Builders of assembly and machine-loading cells need a pneumatic two-jaw parallel gripper that picks up metal parts and holds them while a robot moves. Both jaws must travel together, so that a part stays centred. Users already own robot plates, fingers and switches for this size, and the gripper must take them without adapters. It works in dry rooms on filtered air, usually at 6 bar.

Dealers sell it and repair it from stock, so any spare must fit any unit without fitting by hand. The maker, a precision machine shop, will build 1,500 a year. Tooling for any one part may cost at most €15,000. A dealer price near €800 leaves about €270 for making one.

| Need | Target or limit |
|---|---|
| Stroke | 13 mm a jaw |
| Closing force at 6 bar | 1,400 N for both jaws together, part held within 20 mm of the finger face |
| Payload, same reach | 7 kg; friction 0.1, safety factor 2 |
| Finger length | up to 160 mm |
| Air pressure | up to 8 bar |
| Full stroke, light fingers | 0.12 s |
| Size without air fittings | 170 x 70 x 75 mm |
| Mass with fittings | 1.6 kg |
| Protection | IP40 |
| Robot plate | four screws on 82 x 45 mm, M8 from the plate or M6 from the finger side; two 12 H7 seats |
| Air through the plate | two M5 ports, 61 mm apart, 20 mm off centre |
| Side mounting | two M8 bolts, 82 mm apart, 30 mm from the base |
| Fingers | two M6 screws a jaw, 24 mm apart, with 10 mm centring sleeves |
| Hoses and switches | G1/8; round 4 mm magnetic and M8 inductive |

**Design reasoning**

**What the grip asks for**

Payload and grip turn out to be one target: 7 kg x 9.81 x 2 / 0.1 = 1,373 N, so each jaw has to close with 700 N. Three harder cases size the parts. The first is 8 bar. The second is a 160 mm finger, where 700 N acts up to 0.18 m from the drive and tilts the jaw with 126 N m. The third is an off-centre part that meets one finger first. The jaws are coupled, so the whole thrust then passes through one of them.

**One piston for two jaws**

I could lay two round pistons along the jaws and couple them with racks and a pinion. Each needs 700 / 0.6 = 1,167 mm², or 38.5 mm across, before friction. With 5 mm for jaw face and sleeves, 23 mm of guide and 5 mm of metal on each side of the bore, that makes 76.5 mm. The limit is 75.

So one piston moves square to the jaws and drives both through a wedge with two sloping, T-shaped wings. The wings push the jaws apart and pull them together, and no separate part is needed to synchronise them.

The wedge angle trades force against height. With friction of 0.1 on flanks and guide, the jaws give 1/tan(angle + 5.7°) - 0.1 of the thrust. At 45° that is 0.72, and a 46 mm wide bore would have to be 87 mm long, which cuts into the air ports that the robot plate fixes. At 30° the piston travels 22.5 mm. The wedge's room and the cylinder then grow by 5 mm each, which makes the gripper 78 mm high, over the limit, and saves no air. I take 36.5°: the factor is 1.00 and the piston travels 13 / 0.74 = 17.6 mm.

**An oval cylinder**

The bore is an oval of 68 x 46 mm, 2,674 mm². Closing uses the rod side, less a 16 mm rod: 2,473 mm² x 0.6 = 1,484 N. I allow 65 N for seal drag, which leaves 1,419 N of thrust and 1,422 N at the jaws.

A round bore of that area measures 58.4 mm. Even in a body 70 mm wide it leaves walls of 5.8 mm, and a slot for the magnetic switches would thin them to about 1.4 mm. The oval leaves 2.6 mm there, and 2.2 at the bore's wider mouth, in a body of 60.

Height is saved by nesting. The piston is hollow on the rod side and drops over the boss that holds the rod's bush, and its crown enters a recess in the cover. Without the 8.5 mm hollow, the same rim, air openings and cover would bring the gripper to 76.5 mm.

The piston's rim stays 0.25 mm clear of the bore, so only its seal touches. A square hub of 9.96 mm in a 10 mm socket in the rod centres the piston and keeps the oval in line. An M6 screw holds it. At 10 N m that gives about 10 / (0.2 x 0.006) = 8.3 kN of preload, against a pull of 2.0 kN at 8 bar.

**Jaws that any dealer can swap**

A rail and carriages for each jaw would run more freely, but would take too much of the €270. I use a plain T-slot, 30 x 14 mm, with hardened steel jaws on hard-anodised aluminium. The robot plate's screws limit its width: the 11 mm bores for the M6 heads leave 2 mm of wall beside it.

Slot width and height are held to ±0.025 mm before anodising, and the jaws to ±0.01 mm. With 0.0125 mm of coating growth on each face, the play is 0.015 to 0.085 mm for any pair. The jaws are 59.5 mm long and stay inside the 151 mm housing over the whole stroke.

When closed, the wedge bears on only 5 mm of each flank. At 8 bar with one finger stalled, that wing carries 2.8 kN, or 1.4 kN on each side of its web. Bending is 1,417 x 2.45 / (5 x 4.5² / 6) = 206 MPa. I take case-hardened 16MnCr5 for wedge and jaws, but fatigue at the wing's 0.5 mm root radius and the jaw slot's sharp corners is still to be worked out. The same case presses the rod sideways on its phosphor bronze bush. I estimate 42 MPa on one 3.9 mm land at 6 bar and 56 at 8, still to be tested.

**Making the body at 1,500 a year**

A casting die with slides for bore and slot would pass the €15,000, so the housing is milled from 7075-T6 bar. Cylinder, guide and mounting faces are then one piece. Four 4 mm drillings fall from under the cover, beside the bore. Shallow windows, cut from inside the bore, open them into the chambers, and the two in front also meet ports A and B. At 175 mm/s the air in a drilling moves at 2,674 x 175 / 12.6 mm/s, or 37 m/s.

The cover is 5.4 mm thick in a 5.5 mm recess, so the gripper seats on its housing alone. Its middle, 2.83 mm over a 35 mm span, sees about 0.5 x 0.8 x (35 / 2.83)² = 61 MPa from the air. The piston also stops there, with 1.9 kN at 8 bar plus its blow, which this sum leaves out. Its seal lies round a spigot, where a slight lift of the cover doesn't open it.

The two switch clamps are the only parts moulded to my drawing. Their plugs are turned from acetal rod. Screws, O-rings, magnets, port plugs and air fittings are bought.

**Switches and air lines**

Two slots in the front take the 4 mm switches, which read magnets in the piston. An M8 switch over each jaw reads a steel cam that a spindle sets to any place in the stroke. There are no cables inside. The hoses join at the front, or the air comes through the base once its two plugs are out and the front ports are closed.

**Putting it together**

The bush is pressed in first, with its seal. Both jaws go into the greased slot and stand 4.5 mm outside their open place. There the wedge drops straight into their slots, rod first, and draws them home. Piston, screw, seals and cover follow from the base, and the shield closes the finger side. Seals are renewed from the base, but the rod's seal, like a jaw, comes out only once shield, cover and piston are off and the wedge is withdrawn.

**Check against the brief**

The check valves named below come in the gripper's box and aren't in the model that follows. They hold up its release until they are chosen, weighed and tested.

- Stroke: met, 13 mm a jaw.
- Closing force: to be tested. I calculate 1,422 N at 20 mm reach, but a margin of 22 N rests on greased faces and on my allowance for seal drag. If it fails, a wedge angle of 35° adds 6 % of force for 2 mm more height; a longer bore would soon meet the air drillings.
- Payload: to be tested with the grip, which by calculation holds 7.2 kg at that reach. At 160 mm, friction in the guide leaves about three quarters of the grip, so roughly 5 kg.
- Fingers of 160 mm: strength and wear of the guide to be tested.
- 8 bar: to be tested. Wedge, jaws and cover first need the missing sums named above. The bush is in doubt; if it fails, it needs longer lands, for which 7 mm of height is left.
- Stroke time: 17.6 / 175 = 0.10 s, to be tested with the valves in line.
- Size: met, 151 x 60 x 68 mm over the sleeves, within 170 x 70 x 75.
- Mass: to be weighed with the valves. Without them it is 1.42 kg with fittings, which leaves 0.18 kg for the pair.
- IP40: to be tested with plugs and with switches. An empty clamp would leave a 6.8 mm hole above the jaw, and the gap under the clamp is open too. So an 8 mm acetal plug reaches through each clamp down to this hole's ledge, until a switch takes its place. In the 8.5 mm bore above the ledge it leaves at most 8.5 - 8 = 0.5 mm open, too little for the 1 mm wire of IP40.
- Plate, side bolts, fingers, hoses and switches: met for all but the switches, with plate screws and 12 H7 seats on 82 x 45 mm, M5 ports 61 mm apart and 20 off centre, side bolts 82 apart and 30 from the base, finger screws 24 apart, and G1/8. The switches fit, but have to be tested on magnets and cams. The O-rings for air through the plate must sit in the plate.
- Spares: met between jaws and housing, by their tolerances. To be tested between wedge and jaws, where the flanks have 0.03 mm of play a side and general tolerances of ±0.1 mm would exceed it. Each flank of wings and slots is therefore held to ±0.01 mm from its true plane, which limits width and angle together. Any wing then has 0.06 ± 0.04 mm of play in any slot, or 0.02 to 0.10 mm. This may cost more grinding. Rod and bush have 0.03 mm of play, cover and bore 0.16, but no fits of their own yet; these must be set before spares are sold.
- Cost and tooling: not costed; quotes for the parts and the clamp's mould are needed before release. The plain guide, the cylinder inside the housing and parts that need no matching serve the price; milling the body serves the tooling limit.

There is no spring, so the grip goes when the air goes, and the part can fall on someone. I therefore pack two pilot-operated check valves, with hand vents for repairs, with each gripper, and its instructions forbid carrying parts without them. The user puts one in each air line, at the front port or, where the air comes through the plate, just ahead of the plate, and pilots it from the other line; how long they hold a part has to be tested, and they add to the cost.

Some weak spots stay open. The piston stops metal on metal, so heavy fingers need throttled air, and their greatest mass has to be worked out. The guide has no wipers; a purge port lets dusty cells blow it clear, but how well has to be tested.

design.py (build123d, millimetres) builds the pieces and their assembly, and ends with product, the parts list, where each made piece names the folder of its shop programs. Its other words: bodies: what moves as one, the first standing still; joins: how the copies of a body hold; joints: a tree, each at 0 in the pose drawn; stops: copies that meet at the end of a range; couples: gears, screws, belts and cables; order: each copy with the way it comes from, and how far; show: about six seconds of the product at work; stands: false if it is held, hung or bolted down; mounted: what a wall, door or bench holds; yearly: how many are made in a year; spec: the ratings, loads, sizes and flows of such a product; aside: pushed off its place meanwhile; drives: what moves each axis; tools: tool points with their payload; tolerances: datums, sizes and fits that matter, by piece. Part 1 of 2:

FILE: design.py
"""Pneumatic two-jaw parallel gripper, size 125: oval piston, wedge hook and T-slot guide."""

import math

from build123d import *


# Threads: pitch and tap drill
G18 = 9.73  # G1/8 to ISO 228
PITCH = {2: 0.4, 2.5: 0.45, 3: 0.5, 4: 0.7, 5: 0.8, 6: 1, 8: 1.25, G18: 0.907}
CORE = {2: 1.6, 2.5: 2.05, 3: 2.5, 4: 3.3, 5: 4.2, 6: 5, 8: 6.8, G18: 8.8}
POINT = 0.3  # a drill's cone, in diameters
LEAD_IN, EDGE_BREAK = 0.3, 0.2

# Housing; z runs from its jaw face to its base
LENGTH, WIDTH, HEIGHT = 151, 60, 63
STEP_Z, BLOCK_L = 36, 100
BEVEL_X, BEVEL_Y, EDGE_CHAMFER = 5, 3, 2.8
PAD_X, PAD_W, PAD_FOOT_W, PAD_R, PAD_Z = 53.5, 20, 30, 18, 53.5
SLOT_W, NECK_W, LIP_Z, FLOOR_Z = 30, 21, 9, 23  # the T-slot's inner corners are sharp
LIP_CHAMFER, SLOT_LEAD_IN = 0.8, 0.4
RELIEF_W, RELIEF_DEPTH = 12.5, 0.3
LABEL_L, LABEL_W, LABEL_X, LABEL_Z, LABEL_DEPTH = 44, 12, -37, 15, 0.4
LABEL_T, LABEL_GAP = 0.25, 0.2

# Mounting: M8 from the base, ISO 4762 M6 from the jaw side, or ISO 4762 M8 across; seats for centring sleeves 12 H7
MOUNT_X, MOUNT_Y, MOUNT_M, MOUNT_THREAD = 41, 22.5, 8, 17
MOUNT_SEAT_D, MOUNT_SEAT_DEPTH = 12, 4
MOUNT_BORE_D = 11
MOUNT_BORE_Z = 41
CROSS_Z, CROSS_BORE_D = 33, 14
CROSS_D, CROSS_BORE_DEPTH = 8.5, 16

# Cover
COVER_T, COVER_GAP = 5.4, 0.2
# It lies just under the base, so that the gripper seats on its housing alone
COVER_SUNK, COVER_TOLERANCE = 0.1, 0.03  # plus or minus, on its thickness and on its recess's depth
COVER_X, WAVE_Y, WAVE_R, LOBE_X, LOBE_R = 34, 16.3, 19.5, 48.3, 16  # the wave's corners before they are rounded
NOTCH_W, NOTCH_DEPTH, NOTCH_R = 14, 4.5, 4
COVER_SCREW_X, COVER_SCREW_Y, LOBE_SCREW_X = 23.5, 25.5, 38.5
COVER_M, COVER_BORE_D, COVER_BORE_DEPTH = 4, 7.5, 3
COVER_SCREW_L, COVER_HOLE_D, COVER_THREAD, COVER_DRILL = 10, 4.3, 9, 11
COVER_Z = HEIGHT - (COVER_SUNK + COVER_T)
# A spigot locates the cover in the bore's mouth, and seals there with an O-ring 57 x 1.5, squeezed 20 %
PILOT_H, PILOT_GAP, PILOT_CORD, PILOT_GLAND, PILOT_GROOVE_W = 3.6, 0.08, 1.5, 1.2, 2

# Cylinder: at 6 bar, 2674 mm2 give 1604 N opening and 1484 N closing, of which the seals take about 65 N
BORE_L, BORE_W, BORE_Z = 68, 46, 29
# The mouth is wider, so that the piston's seal passes the upper air windows untouched; a blend leads it into the bore
MOUTH_STEP, MOUTH_Z, MOUTH_R, MOUTH_LEAD_IN = 0.4, 53.5, 4, 0.4
MOUTH_L, MOUTH_W = BORE_L + 2 * MOUTH_STEP, BORE_W + 2 * MOUTH_STEP
BOSS_L, BOSS_W = 32, 25

# Bronze bush that guides the rod; z runs from its wedge side. One jaw alone, stalled at 6 bar, puts 42 MPa on a land
BUSH_D, BUSH_L, BUSH_PRESS, FLANGE_D, FLANGE_T = 21, 11, 0.03, 24, 1.5  # in a seat 21 H7
ROD_BORE_D, ROD_D = 16, 15.96  # pressing the bush in takes 0.01 of this play
ROD_GROOVE_D, ROD_GROOVE_W = 19.3, 2.65  # for an O-ring 16 x 2

# Air: A and a open, B and b close
PORT_X, PORT_Z = 31.5, 48
PORT_THREAD, PORT_DRILL = 9.8, 11.3  # G1/8 to ISO 16030: 7.5 of full thread, then the tap's lead
PLUG_M, PLUG_SUNK, BASE_PORT_X, BASE_PORT_Y = 5, 0.3, 30.5, 20
PURGE_Z = 5.5
PURGE_THREAD = 7
RISER_D, TRANSFER_D, TRANSFER_DEPTH = 4, 7, 0.75  # each drilling ends under the cover in an O-ring 5 x 1
WINDOW_X, WINDOW_Y, WINDOW_D, WINDOW_H, WINDOW_Z = 24.6, 14, 16, 1.8, 52.8

# Wedge hook: greased, with friction 0.1 on flanks and guide, and fingers up to 25 long, the jaws give 1422 N closing and 1543 N opening
JAW_STROKE = 13
WEDGE_ANGLE = 36.5  # from the rod's axis
WEDGE_L, WEDGE_W, WEDGE_H, WEB_W = 46, 17, 7.5, 7.6
WING_X, WING_T, HOOK_T = 14, 4.5, 4.5  # the pulling flank at the head's top; thicknesses square to it
FLANK_PLAY, WEDGE_GAP = 0.03, 0.2  # a side: on the working flanks, and elsewhere
FLANK_TOLERANCE = 0.01  # plus or minus, on each working flank: any wing has 0.02 to 0.1 of play in any slot
WING_CHAMFER = 0.5  # leads the wing in, and clears the corners that the grinding wheel leaves in the jaw
WEB_R, ROD_ROOT_R = 0.5, 0.5
WEDGE_Z = 1.4  # the head's top when open
HOOKING_X = 4.5  # with the jaws from 3.4 to 5.5 outside their open place, the wings drop straight into their slots
POCKET_L, POCKET_W, POCKET_R, POCKET_Z = 54, 18, 5.5, 27
ROD_M, ROD_THREAD, ROD_DRILL, ROD_CHAMFER = 6, 13.5, 15.5, 0.5
SLOPE = math.tan(math.radians(WEDGE_ANGLE))
STROKE = JAW_STROKE / SLOPE
BOSS_Z, ROD_GROOVE_Z = POCKET_Z + BUSH_L - FLANGE_T, POCKET_Z + BUSH_L / 2
ROD_END = POCKET_Z + BUSH_L - WEDGE_Z

# Piston; z runs from its rod side. It is the same either way round
PISTON_H, RIM_H, PISTON_GAP = 13, 6, 0.25
HOLLOW_L, HOLLOW_W, HOLLOW_DEPTH = 34, 27, 8.5
CROWN_L, CROWN_W, CROWN_GAP = 40, 33, 1
# A square hub in the rod's end centres it and clocks it, so that only its seal touches the bore
HUB_W, HUB_R, HUB_H, HUB_PLAY, HUB_TOLERANCE = 10, 2.2, 3, 0.04, 0.02
ROD_SOCKET_R = 2  # the socket's flats are ground after hardening; its corners stay as milled, 0.1 clear of the hub's
ROD_GLAND_DEPTH = 1.15  # under the hub, for an O-ring 7 x 1.5
PISTON_SCREW_L, PISTON_HOLE_D, PISTON_HEAD_H, PISTON_SCREW_SUNK = 20, 6.4, 3.3, 0.3
SEAL_CORD, SEAL_GLAND, SEAL_GROOVE_W = 2.5, 2.1, 3.3
MAGNET_D, MAGNET_H, MAGNET_Y, MAGNET_HOLE_D, MAGNET_DEPTH = 5, 4, 17.3, 5.1, 4.2
PISTON_SINK_D = ROD_M + 2 * (PISTON_HEAD_H + PISTON_SCREW_SUNK)
PISTON_Z = POCKET_Z + BUSH_L - HOLLOW_DEPTH
ROD_SOCKET_DEPTH = HUB_H + ROD_GLAND_DEPTH
COVER_RECESS_DEPTH = PISTON_Z + PISTON_H + STROKE - COVER_Z

# Base jaw; x runs from its inner end, z as in the housing
JAW_L, JAW_X, JAW_NECK_W, JAW_FACE_Z = 59.5, 13.5, 20.4, -1
JAW_CHAMFER, JAW_ROOT_R = 0.5, 0.5
COAT, RUNNING_PLAY = 0.025, 0.025  # the slot's hard anodising, half of which grows outward, and the play a side that it leaves
GUIDE_PLAY = RUNNING_PLAY + COAT / 2
SLOT_TOLERANCE, JAW_TOLERANCE = 0.025, 0.01  # plus or minus, on width and height over the shoulders
SHOULDER_LEAD_Y, SHOULDER_LEAD_R = 12, 1.7  # the chamfers at the shoulders' ends run out beside the neck
GREASE_D, GREASE_DEPTH, GREASE_Y, GREASE_PITCH, GREASE_COUNT = 2.5, 0.5, 12.8, 10, 4  # closer than the stroke
JAW_STEP_X = 22  # the inner end passes under the shield
FINGER_X, FINGER_PITCH = 28.5, 24
FINGER_M, FINGER_THREAD, FINGER_DRILL = 6, 12, 13.8
SLEEVE_D, SLEEVE_L, SLEEVE_DEPTH = 10, 8, 4  # centring sleeves, for seats 10 H7 in jaw and finger
SLEEVE_SLIP = 0.005  # 10 h6: the finger goes on and off by hand
SLEEVE_BORE, SLEEVE_PRESS, SLEEVE_BAND, SLEEVE_NOSE = 6.4, 0.02, 3.5, 0.8  # only a band inside the jaw is tight
JAW_W, SHOULDER_Z, JAW_BACK_Z = SLOT_W - 2 * GUIDE_PLAY, LIP_Z + GUIDE_PLAY, FLOOR_Z - GUIDE_PLAY
FINGER_HOLES = [(FINGER_X, 0), (FINGER_X + FINGER_PITCH, 0)]

# Switch cam; x runs from its inner end. A spindle, captive in the jaw by its collar, sets the flag under the switch at any place of the
# stroke. A set screw, at 0.2 N m, then spreads the cam's slit, which locks the cam on the spindle's thread. One key of 1.5 fits both.
CAM_SLOT_W, CAM_MOUTH_W, CAM_FLOOR_Z, CAM_SLOT_H = 12.5, 11.5, 15.5, 5.5
CAM_SLOT_X, CAM_SLOT_R = 31, 5.5
CAM_LEAF_T, CAM_SLIT_W, CAM_SLIT_R, CAM_HINGE_T, FLAG_L, CAM_H, CAM_GAP = 2.5, 2.5, 0.8, 1, 6, 7.4, 0.1
CAM_SCREW_Y, CAM_M, CAM_KEY, CAM_SCREW_END_X = 2.6, 3, 1.5, 59
CAM_LOCK_L, CAM_KEY_DEPTH, SPINDLE_THREAD = 8, 2, 23
SPINDLE_X, SPINDLE_COLLAR_D, SPINDLE_COLLAR_T, SPINDLE_SEAT_L = 25.5, 5, 2.9, 8.5
CAM_L, CAM_W, FLAG_W = CAM_LEAF_T + CAM_SLIT_W + FLAG_L, CAM_SLOT_W - 2 * CAM_GAP, CAM_MOUTH_W - 4 * CAM_GAP
SPINDLE_L = CAM_SCREW_END_X - SPINDLE_X

# Shield over the wedge
SHIELD_L, SHIELD_W, SHIELD_R, SHIELD_T, SHIELD_GAP = 44, 46, 5.5, 1, 0.2
SHIELD_SCREW_X, SHIELD_SCREW_Y, SHIELD_HOLE_D, SHIELD_HEAD_H = 16, 18, 4.2, 1.5
SHIELD_M, SHIELD_SCREW_L, SHIELD_THREAD, SHIELD_DRILL = 2.5, 6, 6, 7.5
SHIELD_SINK_D = SHIELD_M + 2 * SHIELD_HEAD_H

# C-slots for round 4 mm magnetic switches, and their stop
GROOVE_X, GROOVE_Y, GROOVE_D, GROOVE_MOUTH, GROOVE_END_Z = 3, -27.7, 4.2, 3.2, 9
GROOVE_DEPTH, GROOVE_R = 4.3, 1.5
GROOVE_BORE_Z = 15.5  # the undercut is drilled and ends short of the slot
STOP_D, STOP_L, STOP_FLAT, STOP_Z = 4, 5.5, 1.4, 30
STOP_M, STOP_SCREW_SUNK = 2, 0.26  # the screw's tip bears on the slot's bottom

# Clamps for M8 inductive switches; x runs from the pad
SENSOR_X, SENSOR_HOLE_D = 58.4, 8.5
LEDGE_D, LEDGE_Z = 6.8, 23.8  # the switch is pushed onto this ledge, 0.9 clear of the flag
CLAMP_T, CLAMP_W, CLAMP_H, CLAMP_BORE_D = 11.5, 20, 16.5, 8
CLAMP_SLIT = 1
CLAMP_DRAFT, CORING_D, CORING_Z, CORING_DEPTH = 0.5, 3, 5.3, 4.5
CLAMP_M, CLAMP_SCREW_Y, CLAMP_SCREW_PITCH = 3, 6.4, 7.5
CLAMP_HOLE_D, CLAMP_HEAD_D, CLAMP_HEAD_DEPTH, CLAMP_THREAD, CLAMP_DRILL = 3.2, 5.7, 3, 7, 8.5
PINCH_Y, PINCH_HOLE_D, PINCH_HEAD_D = -6.6, 2.7, 4.8
NUT_POCKET_W, NUT_POCKET_DEPTH = 5.2, 2.5
CLAMP_PLUG_L, CLAMP_PLUG_GRIP = 33, 0.02  # it stands on the switch's ledge, and 3.3 out of the clamp for pulling
CLAMP_Z = PAD_Z - CLAMP_H / 2

# Fittings; z runs outward from the sealing washer
WASHER_D, WASHER_BORE, WASHER_T = 13, 9.9, 1.2
STUD_L, STUD_BORE, HEX_AF, HEX_H, SPIGOT_D, SPIGOT_Z, SOCKET_D = 6, 5, 13, 4.5, 8.8, 6.5, 7
ELBOW_Z, ELBOW_LEG_D, ELBOW_NECK_D, ELBOW_D, ELBOW_TURN, HOSE_D = 11.5, 9.8, 9.2, 11.6, -10, 6
ELBOW_NECK_L, ELBOW_CONE_L, ELBOW_L, ELBOW_BORE = 5, 7.5, 15, 4
RING_L, COLLAR_GAP, COLLAR_T, COLLAR_D = 1.4, 1.3, 1.8, 12
COLLAR_STEM_D, COLLAR_STEM_L, BEAD, BEAD_L, BEAD_Z = 8.5, 3, 0.5, 1, 2  # beads keep stem and collar captive


def four(x, y):
    return [(x, y), (-x, y), (-x, -y), (x, -y)]


MOUNTS = four(MOUNT_X, MOUNT_Y)
MOUNT_SEATS = MOUNTS[::2]
COVER_SCREWS = four(COVER_SCREW_X, COVER_SCREW_Y) + [(LOBE_SCREW_X, 0), (-LOBE_SCREW_X, 0)]
SHIELD_SCREWS = four(SHIELD_SCREW_X, SHIELD_SCREW_Y)
BASE_PORTS = [(-BASE_PORT_X, BASE_PORT_Y), (BASE_PORT_X, BASE_PORT_Y)]
RISERS = four(BASE_PORT_X, BASE_PORT_Y)
# Each drilling, and how far down it goes: to the lower windows from b and B, to the upper window from a, and to port A
RISER_ENDS = list(zip(RISERS, (BORE_Z, WINDOW_Z, PORT_Z, BORE_Z)))
WINDOWS = [(x, side * WINDOW_Y, z) for x, z in ((-WINDOW_X, WINDOW_Z), (WINDOW_X, BORE_Z)) for side in (-1, 1)]
SWITCHES = [(-SENSOR_X, 0), (SENSOR_X, 0)]
MAGNETS = [(0, -MAGNET_Y), (0, MAGNET_Y)]
GREASE_POCKETS = [(JAW_L / 2 + (n - (GREASE_COUNT - 1) / 2) * GREASE_PITCH, side * GREASE_Y) for n in range(GREASE_COUNT) for side in (-1, 1)]
CLAMP_SCREWS = [(CLAMP_SCREW_Y, side * CLAMP_SCREW_PITCH / 2) for side in (-1, 1)]


# Outlines: corners (x, y, radius), counter-clockwise
def both_ends(corners):
    return corners + [(-x, -y, r) for x, y, r in corners]


GUIDE_OUTLINE = both_ends([(LENGTH / 2 - BEVEL_X, -WIDTH / 2, 0), (LENGTH / 2, BEVEL_Y - WIDTH / 2, 0),
                           (LENGTH / 2, WIDTH / 2 - BEVEL_Y, 0), (LENGTH / 2 - BEVEL_X, WIDTH / 2, 0)])
PAD_END = [(BLOCK_L / 2, -WIDTH / 2, 0), (BLOCK_L / 2, -PAD_FOOT_W / 2, PAD_R), (PAD_X, -PAD_W / 2, 0),
           (PAD_X, PAD_W / 2, 0), (BLOCK_L / 2, PAD_FOOT_W / 2, PAD_R), (BLOCK_L / 2, WIDTH / 2, 0)]


def wave(grow, reach):
    """One wavy end of the cover or its recess, from y = -reach to reach."""
    x = COVER_X + grow
    return [(x, -reach, 0), (x, -WAVE_Y, WAVE_R), (LOBE_X + grow, 0, LOBE_R), (x, WAVE_Y, WAVE_R), (x, reach, 0)]


def cover_outline():
    x, front, back = NOTCH_W / 2, -WIDTH / 2, NOTCH_DEPTH - WIDTH / 2
    return both_ends(wave(0, -front)) + [(-x, front, 0), (-x, back, NOTCH_R), (x, back, NOTCH_R), (x, front, 0)]


def slot_outline(grow=0):
    """The T-slot's section, as points (y, z), from the jaw face on one side to the other."""
    neck, side, lip = NECK_W / 2 + grow, SLOT_W / 2 + grow, LIP_Z - grow
    bevel = LIP_CHAMFER - grow * (2 - math.sqrt(2))
    half = [(neck, -1), (neck, lip - bevel), (neck + bevel, lip), (side, lip), (side, FLOOR_Z + grow)]
    return half + [(-y, z) for y, z in half[::-1]]


def flank(offset, z):
    """The point at height z of the wedge on the plane that lies offset outside its pulling flank."""
    return WING_X + offset / math.cos(math.radians(WEDGE_ANGLE)) + z * SLOPE, z


# Sketches and hole shapes that several pieces use
def rounded(corners):
    with BuildSketch() as sketch:
        Polygon(*[(x, y) for x, y, _ in corners], align=None)
        for x, y, radius in corners:
            if radius:
                fillet(sketch.vertices().sort_by_distance((x, y, 0))[0], radius)
    return sketch.sketch


def sloping_band(inner, outer):
    """The strip between two planes parallel to the wedge's flanks."""
    with BuildSketch() as sketch:
        Polygon(flank(inner, -1), flank(outer, -1), flank(outer, FLOOR_Z), flank(inner, FLOOR_Z), align=None)
    return sketch.sketch


def ring_groove(length, width, gland):
    """The band that an O-ring's groove takes inside an oval bore."""
    with BuildSketch() as sketch:
        SlotOverall(length, width)
        SlotOverall(length - 2 * gland, width - 2 * gland, mode=Mode.SUBTRACT)
    return sketch.sketch


def turned(*profile):
    """A profile of (radius, z) revolved about z."""
    with BuildPart() as part:
        with BuildSketch(Plane.XZ):
            Polygon(*profile, align=None)
        revolve(axis=Axis.Z)
    return part.part


def drilled(d, depth):
    return turned((0, 0), (d / 2, 0), (d / 2, -depth), (0, -depth - POINT * d))


def seat(d, depth, lead_in=LEAD_IN):
    return turned((0, 0), (d / 2 + lead_in, 0), (d / 2, -lead_in), (d / 2, -depth), (0, -depth))


def tapped(m, thread, depth, lead_in=LEAD_IN):
    core = CORE[m]
    return turned((0, 0), (m / 2 + lead_in, 0), (m / 2, -lead_in), (m / 2, -thread), (core / 2, -thread),
                  (core / 2, -depth), (0, -depth - POINT * core))


def on_top(points, z):
    return [Location((x, y, z)) for x, y in points]


def underneath(points, z):
    return [Location((x, y, z), (180, 0, 0)) for x, y in points]


def on_front(x, z, out=0):
    return Location((x, -WIDTH / 2 - out, z), (90, 0, 0))


def on_end(x, y, z, side=1):
    return Location((side * x, y, z), (0, side * 90, 0))


UPWARD = (Align.CENTER, Align.CENTER, Align.MIN)


def make_housing():
    with BuildPart() as part:
        # Guide block, cylinder block and the pads for the clamps
        extrude(rounded(GUIDE_OUTLINE), STEP_Z)
        extrude(Pos(Z=STEP_Z) * rounded(both_ends(PAD_END)), PAD_Z - STEP_Z)
        with Locations((0, 0, PAD_Z)):
            Box(BLOCK_L, WIDTH, HEIGHT - PAD_Z, align=UPWARD)

        # T-slot with its floor relief and a lead-in at each end, and the long chamfers
        with BuildSketch(Plane.YZ):
            Polygon(*slot_outline(), align=None)
            with Locations((0, FLOOR_Z)):
                Rectangle(RELIEF_W, 2 * RELIEF_DEPTH)
            Polygon((WIDTH / 2 - EDGE_CHAMFER, 0), (WIDTH / 2, 0), (WIDTH / 2, EDGE_CHAMFER), align=None)
            mirror(about=Plane.YZ)
        extrude(amount=LENGTH, both=True, mode=Mode.SUBTRACT)
        for side in (-1, 1):
            for grow in (0, SLOT_LEAD_IN):
                with BuildSketch(Plane.YZ.offset(side * (LENGTH / 2 - SLOT_LEAD_IN + grow))):
                    Polygon(*slot_outline(grow), align=None)
            loft(ruled=True, mode=Mode.SUBTRACT)

        # Pocket for the wedge, and seat of the shield
        with BuildSketch():
            RectangleRounded(POCKET_L, POCKET_W, POCKET_R)
        extrude(amount=POCKET_Z, mode=Mode.SUBTRACT)
        with BuildSketch():
            RectangleRounded(SHIELD_L + 2 * SHIELD_GAP, SHIELD_W + 2 * SHIELD_GAP, SHIELD_R + SHIELD_GAP)
        extrude(amount=SHIELD_T, mode=Mode.SUBTRACT)
        with Locations(underneath(SHIELD_SCREWS, SHIELD_T)):
            add(tapped(SHIELD_M, SHIELD_THREAD, SHIELD_DRILL, (SHIELD_HOLE_D - SHIELD_M) / 2), mode=Mode.SUBTRACT)

        # Recess and threads for the cover
        extrude(Pos(Z=COVER_Z) * rounded(both_ends(wave(COVER_GAP, WIDTH))), HEIGHT, mode=Mode.SUBTRACT)
        with Locations(on_top(COVER_SCREWS, COVER_Z)):
            add(tapped(COVER_M, COVER_THREAD, COVER_DRILL), mode=Mode.SUBTRACT)

        # Oval bore and its mouth, round the boss that holds the rod's bush
        with BuildSketch(Plane.XY.offset(BORE_Z)):
            SlotOverall(BORE_L, BORE_W)
        extrude(amount=HEIGHT, mode=Mode.SUBTRACT)
        with BuildPart(mode=Mode.SUBTRACT) as mouth:
            with BuildSketch(Plane.XY.offset(MOUTH_Z - MOUTH_R)):
                SlotOverall(MOUTH_L, MOUTH_W)
            extrude(amount=HEIGHT)
            fillet(mouth.edges().group_by(Axis.Z)[0], MOUTH_R)
        with BuildSketch(Plane.XY.offset(COVER_Z)):
            SlotOverall(MOUTH_L + 2 * MOUTH_LEAD_IN, MOUTH_W + 2 * MOUTH_LEAD_IN)
        extrude(amount=-4 * MOUTH_LEAD_IN, taper=30, mode=Mode.SUBTRACT)
        with BuildSketch(Plane.XY.offset(BORE_Z)):
            SlotOverall(BOSS_L, BOSS_W)
        extrude(amount=BOSS_Z - BORE_Z)
        with Locations((0, 0, BOSS_Z)):
            add(seat(BUSH_D, BOSS_Z - FLOOR_Z), mode=Mode.SUBTRACT)

        # Ports A and B, and the purge port
        with Locations(on_front(-PORT_X, PORT_Z), on_front(PORT_X, PORT_Z)):
            add(tapped(G18, PORT_THREAD, PORT_DRILL), mode=Mode.SUBTRACT)
        with Locations(on_front(0, PURGE_Z)):
            add(tapped(PLUG_M, PURGE_THREAD, WIDTH / 2), mode=Mode.SUBTRACT)

        # Drillings join A and a to windows over the piston's travel, and B and b to windows under it
        for point, z in RISER_ENDS:
            with Locations(on_top([point], COVER_Z)):
                add(drilled(RISER_D, COVER_Z - z), mode=Mode.SUBTRACT)
                Hole(TRANSFER_D / 2, TRANSFER_DEPTH)
        with Locations(WINDOWS):
            Cylinder(WINDOW_D / 2, WINDOW_H, align=UPWARD, mode=Mode.SUBTRACT)

        # Mounting holes
        with Locations(on_top(MOUNTS[1::2], HEIGHT)):
            add(tapped(MOUNT_M, MOUNT_THREAD, HEIGHT - STEP_Z), mode=Mode.SUBTRACT)
        with Locations(on_top(MOUNT_SEATS, HEIGHT)):
            add(seat(MOUNT_SEAT_D, MOUNT_SEAT_DEPTH), mode=Mode.SUBTRACT)
        with Locations(on_top(MOUNT_SEATS, HEIGHT - MOUNT_SEAT_DEPTH)):
            add(tapped(MOUNT_M, MOUNT_THREAD - MOUNT_SEAT_DEPTH, HEIGHT - STEP_Z), mode=Mode.SUBTRACT)
        with Locations(MOUNTS):
            Cylinder(MOUNT_BORE_D / 2, MOUNT_BORE_Z, align=UPWARD, mode=Mode.SUBTRACT)
        with Locations(on_front(-MOUNT_X, CROSS_Z), on_front(MOUNT_X, CROSS_Z)):
            add(seat(CROSS_BORE_D, CROSS_BORE_DEPTH), mode=Mode.SUBTRACT)
            Hole(CROSS_D / 2, WIDTH)

        # Holes for the inductive switches and their clamps
        with Locations(on_top(SWITCHES, STEP_Z)):
            CounterBoreHole(LEDGE_D / 2, SENSOR_HOLE_D / 2, STEP_Z - LEDGE_Z, STEP_Z - FLOOR_Z)
        with Locations([on_end(PAD_X, y, CLAMP_Z + z, side) for y, z in CLAMP_SCREWS for side in (-1, 1)]):
            add(tapped(CLAMP_M, CLAMP_THREAD, CLAMP_DRILL), mode=Mode.SUBTRACT)

        # C-slots: a drilled bore, opened by a round-bottomed slot with chamfered edges
        with Locations(on_top([(-GROOVE_X, GROOVE_Y), (GROOVE_X, GROOVE_Y)], COVER_Z)):
            add(drilled(GROOVE_D, COVER_Z - GROOVE_BORE_Z), mode=Mode.SUBTRACT)
            add(seat(GROOVE_D, GROOVE_D), mode=Mode.SUBTRACT)
        with BuildPart(mode=Mode.SUBTRACT) as slots:
            with Locations((-GROOVE_X, -WIDTH / 2, GROOVE_END_Z), (GROOVE_X, -WIDTH / 2, GROOVE_END_Z)):
                Box(GROOVE_MOUTH, 2 * GROOVE_DEPTH, HEIGHT, align=UPWARD)
            fillet(slots.edges(), GROOVE_R)
        for x in (-GROOVE_X, GROOVE_X):
            with BuildSketch(on_front(x, GROOVE_END_Z + HEIGHT / 2)):
                RectangleRounded(GROOVE_MOUTH + 2 * LEAD_IN, HEIGHT + 2 * LEAD_IN, GROOVE_R + LEAD_IN)
            extrude(amount=-2 * LEAD_IN, taper=45, mode=Mode.SUBTRACT)

        # Recess for the label
        with BuildSketch(on_front(LABEL_X, LABEL_Z)):
            SlotOverall(LABEL_L, LABEL_W)
        extrude(amount=-LABEL_DEPTH, mode=Mode.SUBTRACT)
    return part.part


def make_cover():
    with BuildPart() as part:
        extrude(rounded(cover_outline()), COVER_T)
        with Locations(on_top(COVER_SCREWS, COVER_T)):
            add(seat(COVER_BORE_D, COVER_BORE_DEPTH, EDGE_BREAK), mode=Mode.SUBTRACT)
            Hole(COVER_HOLE_D / 2)
        with Locations(on_top(BASE_PORTS, COVER_T)):
            add(seat(PLUG_M, COVER_T), mode=Mode.SUBTRACT)
        # Spigot with its seal groove, round the recess that stops the piston
        with BuildSketch():
            SlotOverall(MOUTH_L - 2 * PILOT_GAP, MOUTH_W - 2 * PILOT_GAP)
        extrude(amount=-PILOT_H)
        chamfer(part.edges().group_by(Axis.Z)[0], LEAD_IN)
        extrude(Pos(Z=-PILOT_H / 2) * ring_groove(MOUTH_L, MOUTH_W, PILOT_GLAND), PILOT_GROOVE_W / 2, both=True, mode=Mode.SUBTRACT)
        with BuildSketch(Plane.XY.offset(-PILOT_H)):
            SlotOverall(CROWN_L + 2 * CROWN_GAP, CROWN_W + 2 * CROWN_GAP)
        extrude(amount=PILOT_H + COVER_RECESS_DEPTH, mode=Mode.SUBTRACT)
    return part.part


def make_rod_bush():
    with BuildPart() as part:
        Cylinder((BUSH_D + BUSH_PRESS) / 2, BUSH_L, align=UPWARD)
        with Locations((0, 0, BUSH_L - FLANGE_T)):
            Cylinder(FLANGE_D / 2, FLANGE_T, align=UPWARD)
        Hole(ROD_BORE_D / 2)
        rims = part.edges().filter_by(GeomType.CIRCLE).group_by(Axis.Z)
        chamfer(rims[0] + rims[-1], LEAD_IN)
        with Locations((0, 0, BUSH_L / 2)):
            Cylinder(ROD_GROOVE_D / 2, ROD_GROOVE_W, mode=Mode.SUBTRACT)
    return part.part


def make_piston():
    with BuildPart() as part:
        with BuildSketch():
            SlotOverall(BORE_L - 2 * PISTON_GAP, BORE_W - 2 * PISTON_GAP)
        extrude(amount=RIM_H)
        chamfer(part.edges().filter_by(Plane.XY), LEAD_IN)
        with BuildSketch(Plane.XY.offset(RIM_H)):
            SlotOverall(CROWN_L, CROWN_W)
        extrude(amount=PISTON_H - RIM_H)
        extrude(Pos(Z=RIM_H / 2) * ring_groove(BORE_L, BORE_W, SEAL_GLAND), SEAL_GROOVE_W / 2, both=True, mode=Mode.SUBTRACT)
        # Hollow over the boss, the square hub, and the screw
        with BuildSketch():
            SlotOverall(HOLLOW_L, HOLLOW_W)
        extrude(amount=HOLLOW_DEPTH, mode=Mode.SUBTRACT)
        with BuildSketch(Plane.XY.offset(HOLLOW_DEPTH)):
            RectangleRounded(HUB_W - HUB_PLAY, HUB_W - HUB_PLAY, HUB_R)
        extrude(amount=-HUB_H)
        chamfer(part.edges(Select.LAST).group_by(Axis.Z)[0], LEAD_IN)
        with Locations((0, 0, PISTON_H)):
            CounterSinkHole(PISTON_HOLE_D / 2, PISTON_SINK_D / 2, counter_sink_angle=90)
        with Locations(MAGNETS):
            Cylinder(MAGNET_HOLE_D / 2, MAGNET_DEPTH, align=UPWARD, mode=Mode.SUBTRACT)
    return part.part


def wedge_wing():
    """One end of the head, seen along y, from its top to its rod side."""
    top = flank(WING_T, 0)
    return [top, (WEDGE_L / 2, (WEDGE_L / 2 - top[0]) / SLOPE), (WEDGE_L / 2, WEDGE_H)]


def make_wedge_hook():
    with BuildPart() as part:
        with BuildSketch(Plane.XZ):
            Polygon((0, 0), *wedge_wing(), (0, WEDGE_H), align=None)
        extrude(amount=WEDGE_W / 2, both=True)
        # A groove in each side leaves a T-shaped wing
        for side in (-1, 1):
            with BuildSketch(Plane.XZ.offset(side * WEB_W / 2)):
                add(sloping_band(-HOOK_T - WEDGE_GAP, 0))
            extrude(amount=side * WEDGE_W, mode=Mode.SUBTRACT)
        flank_line = Axis((0, 0, 0), (SLOPE, 0, 1))
        fillet(part.edges().filter_by(flank_line).filter_by_position(Axis.Y, -WEB_W, WEB_W), WEB_R)
        chamfer(part.faces().filter_by(Axis.Y).sort_by(Axis.X)[-2:].edges(), WING_CHAMFER)
        mirror(about=Plane.YZ)
        # Rod, with the square socket for the piston's hub
        with Locations((0, 0, WEDGE_H)):
            Cylinder(ROD_D / 2, ROD_END - WEDGE_H, align=UPWARD)
        fillet(part.edges().filter_by(GeomType.CIRCLE).sort_by(Axis.Z)[0], ROD_ROOT_R)
        chamfer(part.edges().sort_by(Axis.Z)[-1], ROD_CHAMFER)
        with BuildSketch(Plane.XY.offset(ROD_END)):
            RectangleRounded(HUB_W, HUB_W, ROD_SOCKET_R)
        extrude(amount=-ROD_SOCKET_DEPTH, mode=Mode.SUBTRACT)
        fillet(part.edges(Select.LAST).group_by(Axis.Z)[0], WEB_R)
        chamfer(part.faces().sort_by(Axis.Z)[-1].inner_wires()[0].edges(), LEAD_IN)
        with Locations((0, 0, ROD_END - ROD_SOCKET_DEPTH)):
            add(tapped(ROD_M, ROD_THREAD, ROD_DRILL), mode=Mode.SUBTRACT)
    return part.part


def make_base_jaw():
    with BuildPart() as part:
        # Shoulders, chamfered all round
        with BuildSketch(Plane.XY.offset(SHOULDER_Z)) as plan:
            Rectangle(JAW_L, JAW_W, align=(Align.MIN, Align.CENTER))
            chamfer(plan.vertices(), JAW_CHAMFER)
        extrude(amount=JAW_BACK_Z - SHOULDER_Z)
        extrude(plan.sketch, JAW_FACE_Z - SHOULDER_Z)
        with BuildSketch(Plane.YZ) as section:
            Polygon((0, JAW_FACE_Z), (JAW_NECK_W / 2, JAW_FACE_Z), (JAW_NECK_W / 2, SHOULDER_Z),
                    (JAW_W / 2, SHOULDER_Z), (JAW_W / 2, JAW_BACK_Z), (0, JAW_BACK_Z), align=None)
            chamfer(section.vertices().group_by(Axis.X)[-1], JAW_CHAMFER)
            fillet(section.vertices().sort_by_distance((JAW_NECK_W / 2, SHOULDER_Z, 0))[0], JAW_ROOT_R)
            mirror(about=Plane.YZ)
        extrude(amount=JAW_L, dir=(1, 0, 0), mode=Mode.INTERSECT)
        with Locations((0, 0, JAW_FACE_Z)):
            Box(2 * JAW_STEP_X, JAW_W, WEDGE_Z - JAW_FACE_Z, align=UPWARD, mode=Mode.SUBTRACT)
        chamfer(part.edges().group_by(Axis.Z)[0], JAW_CHAMFER)

        # The ends of back and shoulders are chamfered too, so that they ride over the grease
        with BuildSketch(Plane.XZ):
            with Locations((0, JAW_BACK_Z), (JAW_L, JAW_BACK_Z)):
                RegularPolygon(JAW_CHAMFER, 4)
        extrude(amount=JAW_W, both=True, mode=Mode.SUBTRACT)
        for x in (JAW_CHAMFER - SHOULDER_LEAD_R, JAW_L - JAW_CHAMFER + SHOULDER_LEAD_R):
            for side in (-1, 1):
                with BuildSketch(Plane.XY.offset(SHOULDER_Z)):
                    SlotCenterPoint((x, side * JAW_W / 2), (x, side * SHOULDER_LEAD_Y), 2 * SHOULDER_LEAD_R)
                extrude(amount=2 * JAW_CHAMFER, taper=45, mode=Mode.SUBTRACT)
        with Locations(on_top(GREASE_POCKETS, JAW_BACK_Z) + underneath(GREASE_POCKETS, SHOULDER_Z)):
            Hole(GREASE_D / 2, GREASE_DEPTH)

        # Sloping T-slot, with the cutters' sharp corners: room for the wedge's wing, web and core
        for inner, outer, width in ((-FLANK_PLAY, WING_T + FLANK_PLAY, WEDGE_W), (-FLOOR_Z, 0, WEB_W + 2 * WEB_R), (-FLOOR_Z, -HOOK_T, WEDGE_W)):
            with BuildSketch(Plane.XZ):
                with Locations((-JAW_X, WEDGE_Z)):
                    add(sloping_band(inner, outer))
            extrude(amount=width / 2 + WEDGE_GAP, both=True, mode=Mode.SUBTRACT)

        # Finger screws and sleeve seats
        with Locations(underneath(FINGER_HOLES, JAW_FACE_Z)):
            add(seat(SLEEVE_D, SLEEVE_DEPTH), mode=Mode.SUBTRACT)
            add(tapped(FINGER_M, FINGER_THREAD, FINGER_DRILL), mode=Mode.SUBTRACT)

        # Lipped pocket for the switch cam; behind a notched rib, the seat of the spindle's collar
        undercut = (CAM_SLOT_W - CAM_MOUTH_W) / 2
        for grow, height in ((0, FLOOR_Z), (undercut, CAM_SLOT_H)):
            with BuildSketch(Location((JAW_L, 0, CAM_FLOOR_Z))):
                RectangleRounded(2 * (JAW_L - CAM_SLOT_X + grow), CAM_MOUTH_W + 2 * grow, CAM_SLOT_R + grow)
            extrude(amount=height, mode=Mode.SUBTRACT)
        with BuildSketch(Location((SPINDLE_X + SPINDLE_COLLAR_T / 2, CAM_SCREW_Y, CAM_FLOOR_Z))):
            SlotOverall(SPINDLE_SEAT_L, SPINDLE_COLLAR_T + CAM_GAP, rotation=90)
            Rectangle(SPINDLE_L / 2, CAM_M + 2 * CAM_GAP, align=(Align.MIN, Align.CENTER))
        extrude(amount=FLOOR_Z, mode=Mode.SUBTRACT)
    return part.part


def make_centring_sleeve():
    """The end with the long nose goes into the jaw."""
    bore, slip, tight, band = SLEEVE_BORE / 2, (SLEEVE_D - SLEEVE_SLIP) / 2, (SLEEVE_D + SLEEVE_PRESS) / 2, SLEEVE_L - SLEEVE_BAND
    return turned((bore, 0), (slip - LEAD_IN, 0), (slip, LEAD_IN), (slip, band), (tight, band),
                  (tight, SLEEVE_L - SLEEVE_NOSE), (tight - LEAD_IN, SLEEVE_L), (bore, SLEEVE_L))


def cam_slit():
    """It leaves a leaf that hangs on the cam by a thin hinge beside the set screw."""
    outer, bottom = CAM_LEAF_T + CAM_SLIT_W, CAM_HINGE_T - CAM_W / 2
    return [(CAM_LEAF_T, CAM_W * 0.7, 0), (CAM_LEAF_T, bottom, CAM_SLIT_R), (outer, bottom, CAM_SLIT_R), (outer, CAM_W * 0.7, 0)]


def make_switch_cam():
    with BuildPart() as part:
        from_corner = (Align.MIN, Align.CENTER, Align.MIN)
        Box(CAM_L, CAM_W, CAM_SLOT_H - CAM_GAP, align=from_corner)
        # The flag that the switch reads is shorter than half the stroke; the rest lies out of the switch's range
        with Locations((CAM_L - FLAG_L, 0, 0)):
            Box(FLAG_L, FLAG_W, CAM_H, align=from_corner)
        extrude(rounded(cam_slit()), CAM_SLOT_H - CAM_GAP, mode=Mode.SUBTRACT)
        for y, depth in ((CAM_SCREW_Y, CAM_L), (-CAM_SCREW_Y, FLAG_L + CAM_SLIT_R)):
            with Locations(on_end(CAM_L, y, CAM_SLOT_H / 2)):
                add(seat(CAM_M, depth), mode=Mode.SUBTRACT)
    return part.part


def make_cam_spindle():
    with BuildPart() as part:
        Cylinder(SPINDLE_COLLAR_D / 2, SPINDLE_COLLAR_T, align=UPWARD)
        Cylinder(CAM_M / 2, SPINDLE_L, align=UPWARD)
        chamfer(part.edges().sort_by(Axis.Z)[-1], LEAD_IN)
        with Locations((0, 0, SPINDLE_L)):
            add(drilled(CAM_KEY, 1.5 * CAM_KEY_DEPTH), mode=Mode.SUBTRACT)
        extrude(hexagon(CAM_KEY, SPINDLE_L), -CAM_KEY_DEPTH, mode=Mode.SUBTRACT)
    return part.part


def make_shield():
    with BuildPart() as part:
        with BuildSketch():
            RectangleRounded(SHIELD_L, SHIELD_W, SHIELD_R)
        extrude(amount=SHIELD_T)
        with Locations(underneath(SHIELD_SCREWS, 0)):
            CounterSinkHole(SHIELD_HOLE_D / 2, SHIELD_SINK_D / 2, counter_sink_angle=90)
    return part.part


def clamp_blank():
    with BuildPart() as part:
        with BuildSketch(Plane.YZ):
            Rectangle(CLAMP_W, CLAMP_H)
        extrude(amount=CLAMP_T, taper=CLAMP_DRAFT)
    return part.part


def clamp_keyhole():
    """The upper half of the switch's bore and of the slit; both open from the middle by the draft."""
    flare = CLAMP_H * math.tan(math.radians(CLAMP_DRAFT))
    with BuildPart() as part:
        with Locations((SENSOR_X - PAD_X, 0, 0)):
            Cone(CLAMP_BORE_D / 2, CLAMP_BORE_D / 2 + flare, CLAMP_H, align=UPWARD)
        with BuildSketch(Plane.XZ):
            with Locations((SENSOR_X - PAD_X, 0)):
                Polygon((-CLAMP_SLIT / 2, 0), (CLAMP_SLIT / 2, 0), (CLAMP_SLIT / 2 + flare, CLAMP_H), (-CLAMP_SLIT / 2 - flare, CLAMP_H), align=None)
        extrude(amount=CLAMP_W * 0.6)
    return part.part


def cored_screw_hole(hole_d, head_d):
    taper = math.tan(math.radians(CLAMP_DRAFT))
    return turned((0, 0), (head_d / 2 + taper * CLAMP_HEAD_DEPTH, 0), (head_d / 2, -CLAMP_HEAD_DEPTH),
                  (hole_d / 2 + taper * (CLAMP_T - CLAMP_HEAD_DEPTH), -CLAMP_HEAD_DEPTH), (hole_d / 2, -CLAMP_T), (0, -CLAMP_T))


def make_sensor_clamp():
    with BuildPart() as part:
        add(clamp_blank())
        add(clamp_keyhole(), mode=Mode.SUBTRACT)
        mirror(clamp_keyhole(), Plane.XY, mode=Mode.SUBTRACT)
        with Locations([on_end(CLAMP_T, y, z) for y, z in CLAMP_SCREWS]):
            add(cored_screw_hole(CLAMP_HOLE_D, CLAMP_HEAD_D), mode=Mode.SUBTRACT)
        # The pinch screw draws the slit shut on the user's switch; a pocket holds its nut
        with Locations(on_end(CLAMP_T, PINCH_Y, 0)):
            add(cored_screw_hole(PINCH_HOLE_D, PINCH_HEAD_D), mode=Mode.SUBTRACT)
        with BuildSketch(Plane.YZ):
            with Locations((PINCH_Y, 0)):
                RegularPolygon(NUT_POCKET_W / 2, 6, major_radius=False, rotation=30)
        extrude(amount=NUT_POCKET_DEPTH, mode=Mode.SUBTRACT)
        # Coring keeps the free leg's wall even
        with Locations(on_end(CLAMP_T, PINCH_Y, -CORING_Z), on_end(CLAMP_T, PINCH_Y, CORING_Z)):
            Hole(CORING_D / 2, CORING_DEPTH)
    return part.part


def make_clamp_plug():
    """It keeps the switch's hole shut until a switch takes its place."""
    with BuildPart() as part:
        Cylinder((CLAMP_BORE_D + CLAMP_PLUG_GRIP) / 2, CLAMP_PLUG_L, align=UPWARD)
        chamfer(part.edges().filter_by(GeomType.CIRCLE), EDGE_BREAK)
    return part.part


def make_sensor_stop():
    with BuildPart() as part:
        Cylinder(STOP_D / 2, STOP_L)
        split(bisect_by=Plane.XZ.offset(STOP_FLAT), keep=Keep.BOTTOM)
        with Locations(Plane.XZ):
            Hole(STOP_M / 2)
    return part.part


def make_type_label():
    with BuildPart() as part:
        with BuildSketch():
            SlotOverall(LABEL_L - 2 * LABEL_GAP, LABEL_W - 2 * LABEL_GAP)
        extrude(amount=LABEL_T)
    return part.part


# Bought parts
def hexagon(across_flats, z):
    with BuildSketch(Plane.XY.offset(z)) as sketch:
        RegularPolygon(across_flats / 2, 6, major_radius=False)
    return sketch.sketch


def make_cap_screw(m, length, head_d, head_h, key):
    with BuildPart() as part:
        Cylinder(head_d / 2, head_h, align=UPWARD)
        with Locations((0, 0, -length)):
            Cylinder(m / 2, length, align=UPWARD)
        rims = part.edges().filter_by(GeomType.CIRCLE).sort_by(Axis.Z)
        chamfer([rims[0], rims[-1]], m / 10)
        extrude(hexagon(key, head_h), -0.6 * head_h, mode=Mode.SUBTRACT)
    return part.part


def make_countersunk_screw(m, length, head_d, head_h, key):
    with BuildPart() as part:
        add(turned((0, 0), (head_d / 2, 0), (head_d / 2, (head_d - m) / 2 - head_h), (m / 2, -head_h), (m / 2, -length), (0, -length)))
        chamfer(part.edges().filter_by(GeomType.CIRCLE).sort_by(Axis.Z)[0], m / 10)
        extrude(hexagon(key, 0), -0.45 * m, mode=Mode.SUBTRACT)
    return part.part


def make_set_screw(m, length, key):
    with BuildPart() as part:
        with Locations((0, 0, -length)):
            Cylinder(m / 2, length, align=UPWARD)
        chamfer(part.edges().sort_by(Axis.Z)[0], 0.12 * m)
        extrude(hexagon(key, 0), -min(0.4 * length, 0.7 * m), mode=Mode.SUBTRACT)
    return part.part


def make_port_plug(length=5, over_lobes=3.4, lobe_r=0.5):
    """A set screw with a hexalobular socket."""
    with BuildPart() as part:
        with Locations((0, 0, -length)):
            Cylinder(PLUG_M / 2, length, align=UPWARD)
        chamfer(part.edges().sort_by(Axis.Z)[0], 0.12 * PLUG_M)
        with BuildSketch():
            Circle(over_lobes / 2)
            with PolarLocations(over_lobes / 2, 6):
                Circle(lobe_r, mode=Mode.SUBTRACT)
        extrude(amount=-0.4 * length, mode=Mode.SUBTRACT)
    return part.part


def make_nut(m, across_flats, height):
    with BuildPart() as part:
        extrude(hexagon(across_flats, 0), height)
        Hole(m / 2)
    return part.part


def make_ring(outside, inside, height):
    with BuildPart() as part:
        Cylinder(outside / 2, height, align=UPWARD)
        Hole(inside / 2)
    return part.part


def make_o_ring(bore, cord):
    with BuildPart() as part:
        Torus((bore + cord) / 2, cord / 2)
    return part.part


def make_oval_ring(length, width, gland, cord_d):
    """A round O-ring, as it lies in its groove in an oval bore."""
    straight, radius = (length - width) / 2, (width - gland) / 2
    with BuildPart() as part:
        for side in (-1, 1):
            with BuildSketch(Plane.YZ.offset(side * straight), mode=Mode.PRIVATE) as cord:
                with Locations((-side * radius, 0)):
                    Circle(cord_d / 2)
            revolve(cord.sketch, Axis((side * straight, 0, 0), (0, 0, 1)), 180)
            extrude(cord.sketch, -2 * side * straight)
    return part.part


def make_magnet():
    with BuildPart() as part:
        Cylinder(MAGNET_D / 2, MAGNET_H, align=UPWARD)
        chamfer(part.edges().filter_by(GeomType.CIRCLE), 0.15)
    return part.part


def make_fitting_stud():
    with BuildPart() as part:
        extrude(Rot(Z=30) * hexagon(HEX_AF, 0), HEX_H)
        add(turned((0, 0), (HEX_AF / 2, 0), (HEX_AF * 0.8, HEX_H / 2), (HEX_AF / 2, HEX_H), (0, HEX_H)), mode=Mode.INTERSECT)
        Cylinder(SPIGOT_D / 2, SPIGOT_Z, align=UPWARD)
        with Locations((0, 0, -STUD_L)):
            Cylinder(G18 / 2, STUD_L, align=UPWARD)
        rims = part.edges().filter_by(GeomType.CIRCLE).sort_by(Axis.Z)
        chamfer([rims[0], rims[-1]], LEAD_IN)
        with Locations((0, 0, SPIGOT_Z)):
            CounterBoreHole(STUD_BORE / 2, SOCKET_D / 2, SPIGOT_Z - BEAD_Z)
        with Locations((0, 0, BEAD_Z)):
            Cylinder(SOCKET_D / 2 + BEAD, BEAD_L, align=UPWARD, mode=Mode.SUBTRACT)
    return part.part


def make_elbow_body():
    """Its origin is the corner; the hose comes from -x, and the stem swivels in the stud."""
    with BuildPart() as part:
        with BuildSketch() as profile:
            Polygon((0, 0), (0, ELBOW_NECK_D / 2), (-ELBOW_NECK_L, ELBOW_NECK_D / 2), (-ELBOW_CONE_L, ELBOW_D / 2),
                    (-ELBOW_L, ELBOW_D / 2), (-ELBOW_L, 0), align=None)
            fillet(profile.vertices().filter_by_position(Axis.X, -ELBOW_CONE_L, -ELBOW_NECK_L), 3)
        revolve(axis=Axis.X)
        with Locations((0, 0, SPIGOT_Z - ELBOW_Z)):
            Cylinder(ELBOW_LEG_D / 2, ELBOW_Z - SPIGOT_Z, align=UPWARD)
        with Locations((0, 0, BEAD_Z - ELBOW_Z)):
            Cylinder(SOCKET_D / 2, SPIGOT_Z, align=UPWARD)
            Cylinder(SOCKET_D / 2 + BEAD, BEAD_L, align=UPWARD)
        Sphere(ELBOW_LEG_D / 2)
        with Locations(on_end(ELBOW_L, 0, 0, -1)):
            CounterBoreHole(ELBOW_BORE / 2, COLLAR_STEM_D / 2, COLLAR_STEM_L, ELBOW_L)
            Hole(HOSE_D / 2, ELBOW_L - ELBOW_NECK_L)
        with Locations(on_end(ELBOW_L - COLLAR_STEM_L, 0, 0, -1)):
            Cylinder(COLLAR_STEM_D / 2 + BEAD, BEAD_L, align=UPWARD, mode=Mode.SUBTRACT)
        with Locations((0, 0, -ELBOW_Z)):
            Cylinder(STUD_BORE / 2, ELBOW_Z + STUD_BORE / 2, align=UPWARD, mode=Mode.SUBTRACT)
    return part.part


def make_release_collar():
    with BuildPart() as part:
        with Locations((0, 0, RING_L + COLLAR_GAP)):
            Cylinder(COLLAR_D / 2, COLLAR_T, align=UPWARD)
        fillet(part.edges().filter_by(GeomType.CIRCLE), COLLAR_T / 3)
        with Locations((0, 0, -COLLAR_STEM_L)):
            Cylinder(COLLAR_STEM_D / 2, COLLAR_STEM_L + RING_L + COLLAR_GAP, align=UPWARD)
            Cylinder(COLLAR_STEM_D / 2 + BEAD, BEAD_L, align=UPWARD)
        Hole(HOSE_D / 2)
    return part.part

LIFT = SLEEVE_L - SLEEVE_DEPTH - JAW_FACE_Z
BODY = Location((0, 0, LIFT))
PISTON = BODY * Location((0, 0, PISTON_Z))
JAWS = [BODY * Rot(Z=turn) * Location((JAW_X, 0, 0)) for turn in (0, 180)]
CLAMPS = [BODY * Location((0, 0, CLAMP_Z), (0, turn, 0)) * Location((PAD_X, 0, 0)) for turn in (0, 180)]
ELBOW = BODY * on_front(PORT_X, PORT_Z, WASHER_T + ELBOW_Z) * Rot(Z=ELBOW_TURN)
CAM_AXIS_Z = CAM_FLOOR_Z + CAM_SLOT_H / 2
# The right cam is set to signal closed and the left one open
CAMS = [jaw * Location((end - CAM_L, 0, CAM_FLOOR_Z)) for jaw, end in zip(JAWS, (CAM_SCREW_END_X, SENSOR_X - JAW_X + FLAG_L / 2))]

if __name__ == "__main__":
    jaw, sleeve, clamp = make_base_jaw(), make_centring_sleeve(), make_sensor_clamp()
    cam, spindle, transfer_seal = make_switch_cam(), make_cam_spindle(), make_o_ring(5, 1)
    magnet, stud, washer = make_magnet(), make_fitting_stud(), make_ring(WASHER_D, WASHER_BORE, WASHER_T)
    cover_screw = make_cap_screw(COVER_M, COVER_SCREW_L, 7, 2.8, 2.5)
    clamp_screw = make_cap_screw(CLAMP_M, 14, 5.5, 3, 2.5)
    pinch_screw = make_cap_screw(2.5, 8, 4.5, 2.5, 2)
    lock_screw = make_set_screw(CAM_M, CAM_LOCK_L, CAM_KEY)
    piston_screw = make_countersunk_screw(ROD_M, PISTON_SCREW_L, 12, PISTON_HEAD_H, 4)
    shield_screw = make_countersunk_screw(SHIELD_M, SHIELD_SCREW_L, 5, SHIELD_HEAD_H, 1.5)
    plug, stop_screw = make_port_plug(), make_set_screw(STOP_M, 4, 0.9)
    pinch_nut, clamp_plug = make_nut(2.5, 5, 2), make_clamp_plug()

    assembly = Compound(children=[
        BODY * make_housing(),  # Housing-1
        BODY * Location((0, 0, COVER_Z)) * make_cover(),  # Cover-1
        BODY * Location((0, 0, COVER_Z - PILOT_H / 2)) * make_oval_ring(MOUTH_L, MOUTH_W, PILOT_GLAND, PILOT_CORD),  # Cover seal-1
        *[BODY * place * transfer_seal for place in on_top(RISERS, COVER_Z - TRANSFER_DEPTH / 2)],  # Transfer seal
        *[BODY * place * cover_screw for place in on_top(COVER_SCREWS, COVER_Z + COVER_T - COVER_BORE_DEPTH)],  # Cover screw
        *[BODY * place * plug for place in on_top(BASE_PORTS, HEIGHT - PLUG_SUNK)],  # Port plug
        BODY * on_front(0, PURGE_Z, -PLUG_SUNK) * plug,  # Port plug-3
        BODY * Location((0, 0, POCKET_Z)) * make_rod_bush(),  # Rod bush-1
        BODY * Location((0, 0, ROD_GROOVE_Z)) * make_o_ring(16, 2),  # Rod seal-1
        BODY * make_shield(),  # Shield-1
        *[BODY * place * shield_screw for place in underneath(SHIELD_SCREWS, 0)],  # Shield screw
        BODY * Location((0, 0, WEDGE_Z)) * make_wedge_hook(),  # Wedge hook-1
        BODY * Location((0, 0, WEDGE_Z + ROD_END - HUB_H - ROD_GLAND_DEPTH / 2)) * make_o_ring(7, 1.5),  # Rod end seal-1
        PISTON * make_piston(),  # Piston-1
        PISTON * Location((0, 0, RIM_H / 2)) * make_oval_ring(BORE_L, BORE_W, SEAL_GLAND, SEAL_CORD),  # Piston seal-1
        PISTON * Location((0, 0, PISTON_H - PISTON_SCREW_SUNK)) * piston_screw,  # Piston screw-1
        *[PISTON * place * magnet for place in underneath(MAGNETS, MAGNET_DEPTH)],  # Magnet
        *[place * jaw for place in JAWS],  # Base jaw
        *[place * hole * sleeve for place in JAWS for hole in on_top(FINGER_HOLES, -LIFT)],  # Centring sleeve
        *[place * cam for place in CAMS],  # Switch cam
        *[place * on_end(SPINDLE_X, CAM_SCREW_Y, CAM_AXIS_Z) * spindle for place in JAWS],  # Cam spindle
        *[place * on_end(CAM_LEAF_T + CAM_LOCK_L, -CAM_SCREW_Y, CAM_SLOT_H / 2) * lock_screw for place in CAMS],  # Cam lock screw
        *[place * clamp for place in CLAMPS],  # Sensor clamp
        *[place * on_end(CLAMP_T - CLAMP_HEAD_DEPTH, y, z) * clamp_screw for place in CLAMPS for y, z in CLAMP_SCREWS],  # Clamp screw
        *[place * on_end(CLAMP_T - CLAMP_HEAD_DEPTH, PINCH_Y, 0) * pinch_screw for place in CLAMPS],  # Pinch screw
        *[place * Location((NUT_POCKET_DEPTH, PINCH_Y, 0), (0, -90, 0)) * pinch_nut for place in CLAMPS],  # Pinch nut
        *[BODY * place * clamp_plug for place in on_top(SWITCHES[::-1], LEDGE_Z)],  # Clamp plug
        BODY * Location((-GROOVE_X, GROOVE_Y - (GROOVE_D - STOP_D) / 2, STOP_Z)) * make_sensor_stop(),  # Sensor stop-1
        BODY * on_front(-GROOVE_X, STOP_Z, -STOP_SCREW_SUNK) * stop_screw,  # Stop screw-1
        BODY * on_front(LABEL_X, LABEL_Z, -LABEL_DEPTH) * make_type_label(),  # Type label-1
        *[BODY * on_front(x, PORT_Z) * washer for x in (-PORT_X, PORT_X)],  # Sealing washer
        BODY * on_front(-PORT_X, PORT_Z, WASHER_T) * stud,  # Straight fitting-1
        BODY * on_front(PORT_X, PORT_Z, WASHER_T) * stud,  # Elbow stud-1
        ELBOW * make_elbow_body(),  # Elbow body-1
        ELBOW * on_end(ELBOW_L, 0, 0, -1) * make_ring(ELBOW_D, COLLAR_STEM_D, RING_L),  # Elbow ring-1
        ELBOW * on_end(ELBOW_L, 0, 0, -1) * make_release_collar(),  # Release collar-1
    ])


def copies(name, count):
    return [f"{name}-{n}" for n in range(1, count + 1)]


def male(m, start, end):
    return [{"male": True, "d": m, "pitch": PITCH[m], "from": [0, 0, -start], "to": [0, 0, -end]}]


def jaw_copies(n):
    names = ("Base jaw", "Switch cam", "Cam spindle", "Cam lock screw")
    return [f"{name}-{n}" for name in names] + jaw_sleeves(n)


def jaw_sleeves(n):
    return [f"Centring sleeve-{2 * n - 1}", f"Centring sleeve-{2 * n}"]


def jaw_steps(n, side, name):
    out = [side, 0, 0]
    return [{"group": name, "steps": [
                {"put": [f"Base jaw-{n}"]},
                {"put": jaw_sleeves(n), "from": DOWN, "travel": 10},
                {"put": [f"Cam spindle-{n}"], "from": UP, "travel": 12},
                # Turning the spindle draws the cam in
                {"put": [f"Switch cam-{n}"], "from": out, "travel": 30},
                {"put": [f"Cam lock screw-{n}"], "from": out, "travel": 30}]},
            {"put": [f"@{name}"], "from": out, "travel": 70}]


def clamp_steps(n, side):
    out = [side, 0, 0]
    return [{"group": f"clamp {n}", "steps": [
                {"put": [f"Sensor clamp-{n}"]},
                {"put": [f"Pinch nut-{n}"], "from": [-side, 0, 0], "travel": 8},
                {"put": [f"Pinch screw-{n}"], "from": out, "travel": 15}]},
            {"put": [f"@clamp {n}"], "from": out, "travel": 30},
            {"put": [f"Clamp screw-{2 * n - 1}", f"Clamp screw-{2 * n}"], "from": out, "travel": 35},
            {"put": [f"Clamp plug-{n}"], "from": UP, "travel": 35}]


UP, DOWN, FRONT = [0, 0, 1], [0, 0, -1], [0, -1, 0]
SIDES = [(1, 1, "right jaw"), (2, -1, "left jaw")]
ALLOY, STEEL, FREE_STEEL, BRONZE = "aluminium 7075-T6", "case-hardening steel 16MnCr5", "free-cutting steel 11SMnPb30", "phosphor bronze"
ELBOW_UNIT = "push-in elbow fitting G1/8 for 6 mm hose, 10 bar"
BORE_AREA = (BORE_L - BORE_W) * BORE_W + math.pi * BORE_W ** 2 / 4
RATED_BAR, MOST_BAR, CLOSING_N, PAYLOAD_KG = 6, 8, 1400, 7
RING_AREA, SEAL_DRAG_N, LONGEST_FINGER = BORE_AREA - math.pi * ROD_BORE_D ** 2 / 4, 65, 160
RATED_N, PEAK_N = (round(RING_AREA * bar / 10 - SEAL_DRAG_N) for bar in (RATED_BAR, MOST_BAR))
GRIP_X, GRIP_Z = JAW_X + FINGER_X + FINGER_PITCH / 2, LIFT + JAW_FACE_Z
HUB_FLATS = [[x * (HUB_W - HUB_PLAY) / 2, y * (HUB_W - HUB_PLAY) / 2, HOLLOW_DEPTH - HUB_H / 2] for x, y in ((1, 0), (0, 1), (-1, 0), (0, -1))]


def guide_bands(width, shoulder, back, tolerance):
    """The four running faces of the slot or a jaw."""
    faces = [(GREASE_Y, shoulder), (GREASE_Y, back), *[(side * width / 2, (shoulder + back) / 2) for side in (1, -1)]]
    return [{"at": [JAW_L / 2, y, z], "place": tolerance / 2} for y, z in faces]


def flank_bands(play, height, x=0, z=0, sides=(1,)):
    """The working flanks of wings or slots: the pulling one on both sides of the web, and the pushing one."""
    y = (WEB_W + WEDGE_W) / 4
    return [{"at": [side * (flank(offset, height)[0] - x), across, height + z], "place": FLANK_TOLERANCE}
            for side in sides for offset, across in ((-play, y), (-play, -y), (WING_T + play, 0))]


def oval_bands(width, z, size):
    """The round ends of an oval; the same pass cuts its sides."""
    return [{"at": [side * (BORE_L - BORE_W) / 2, 0, z], "d": width, "size": size} for side in (1, -1)]


product = {
    "name": "Pneumatic parallel gripper, size 125",
    "yearly": 1500,
    "pieces": {
        "Housing": {"folder": "housing", "material": ALLOY, "finish": "#857850 anodised aluminium"},
        "Cover": {"folder": "cover", "material": ALLOY, "finish": "#85735a anodised aluminium"},
        "Rod bush": {"folder": "rod_bush", "material": BRONZE, "finish": "bronze"},
        "Piston": {"folder": "piston", "material": ALLOY, "finish": "aluminium"},
        "Wedge hook": {"folder": "wedge_hook", "material": STEEL, "finish": "steel"},
        "Base jaw": {"folder": "base_jaw", "material": STEEL, "finish": "blackened steel"},
        "Centring sleeve": {"folder": "centring_sleeve", "material": "stainless steel 420", "finish": "stainless steel"},
        "Shield": {"folder": "shield", "material": "stainless steel 304", "finish": "stainless steel"},
        "Switch cam": {"folder": "switch_cam", "material": FREE_STEEL, "finish": "blackened steel",
                       "threads": [{"male": False, "d": CAM_M, "pitch": PITCH[CAM_M], "from": [CAM_L, y, CAM_SLOT_H / 2], "to": [x, y, CAM_SLOT_H / 2]}
                                   for x, y in ((0, CAM_SCREW_Y), (CAM_L - FLAG_L, -CAM_SCREW_Y))]},
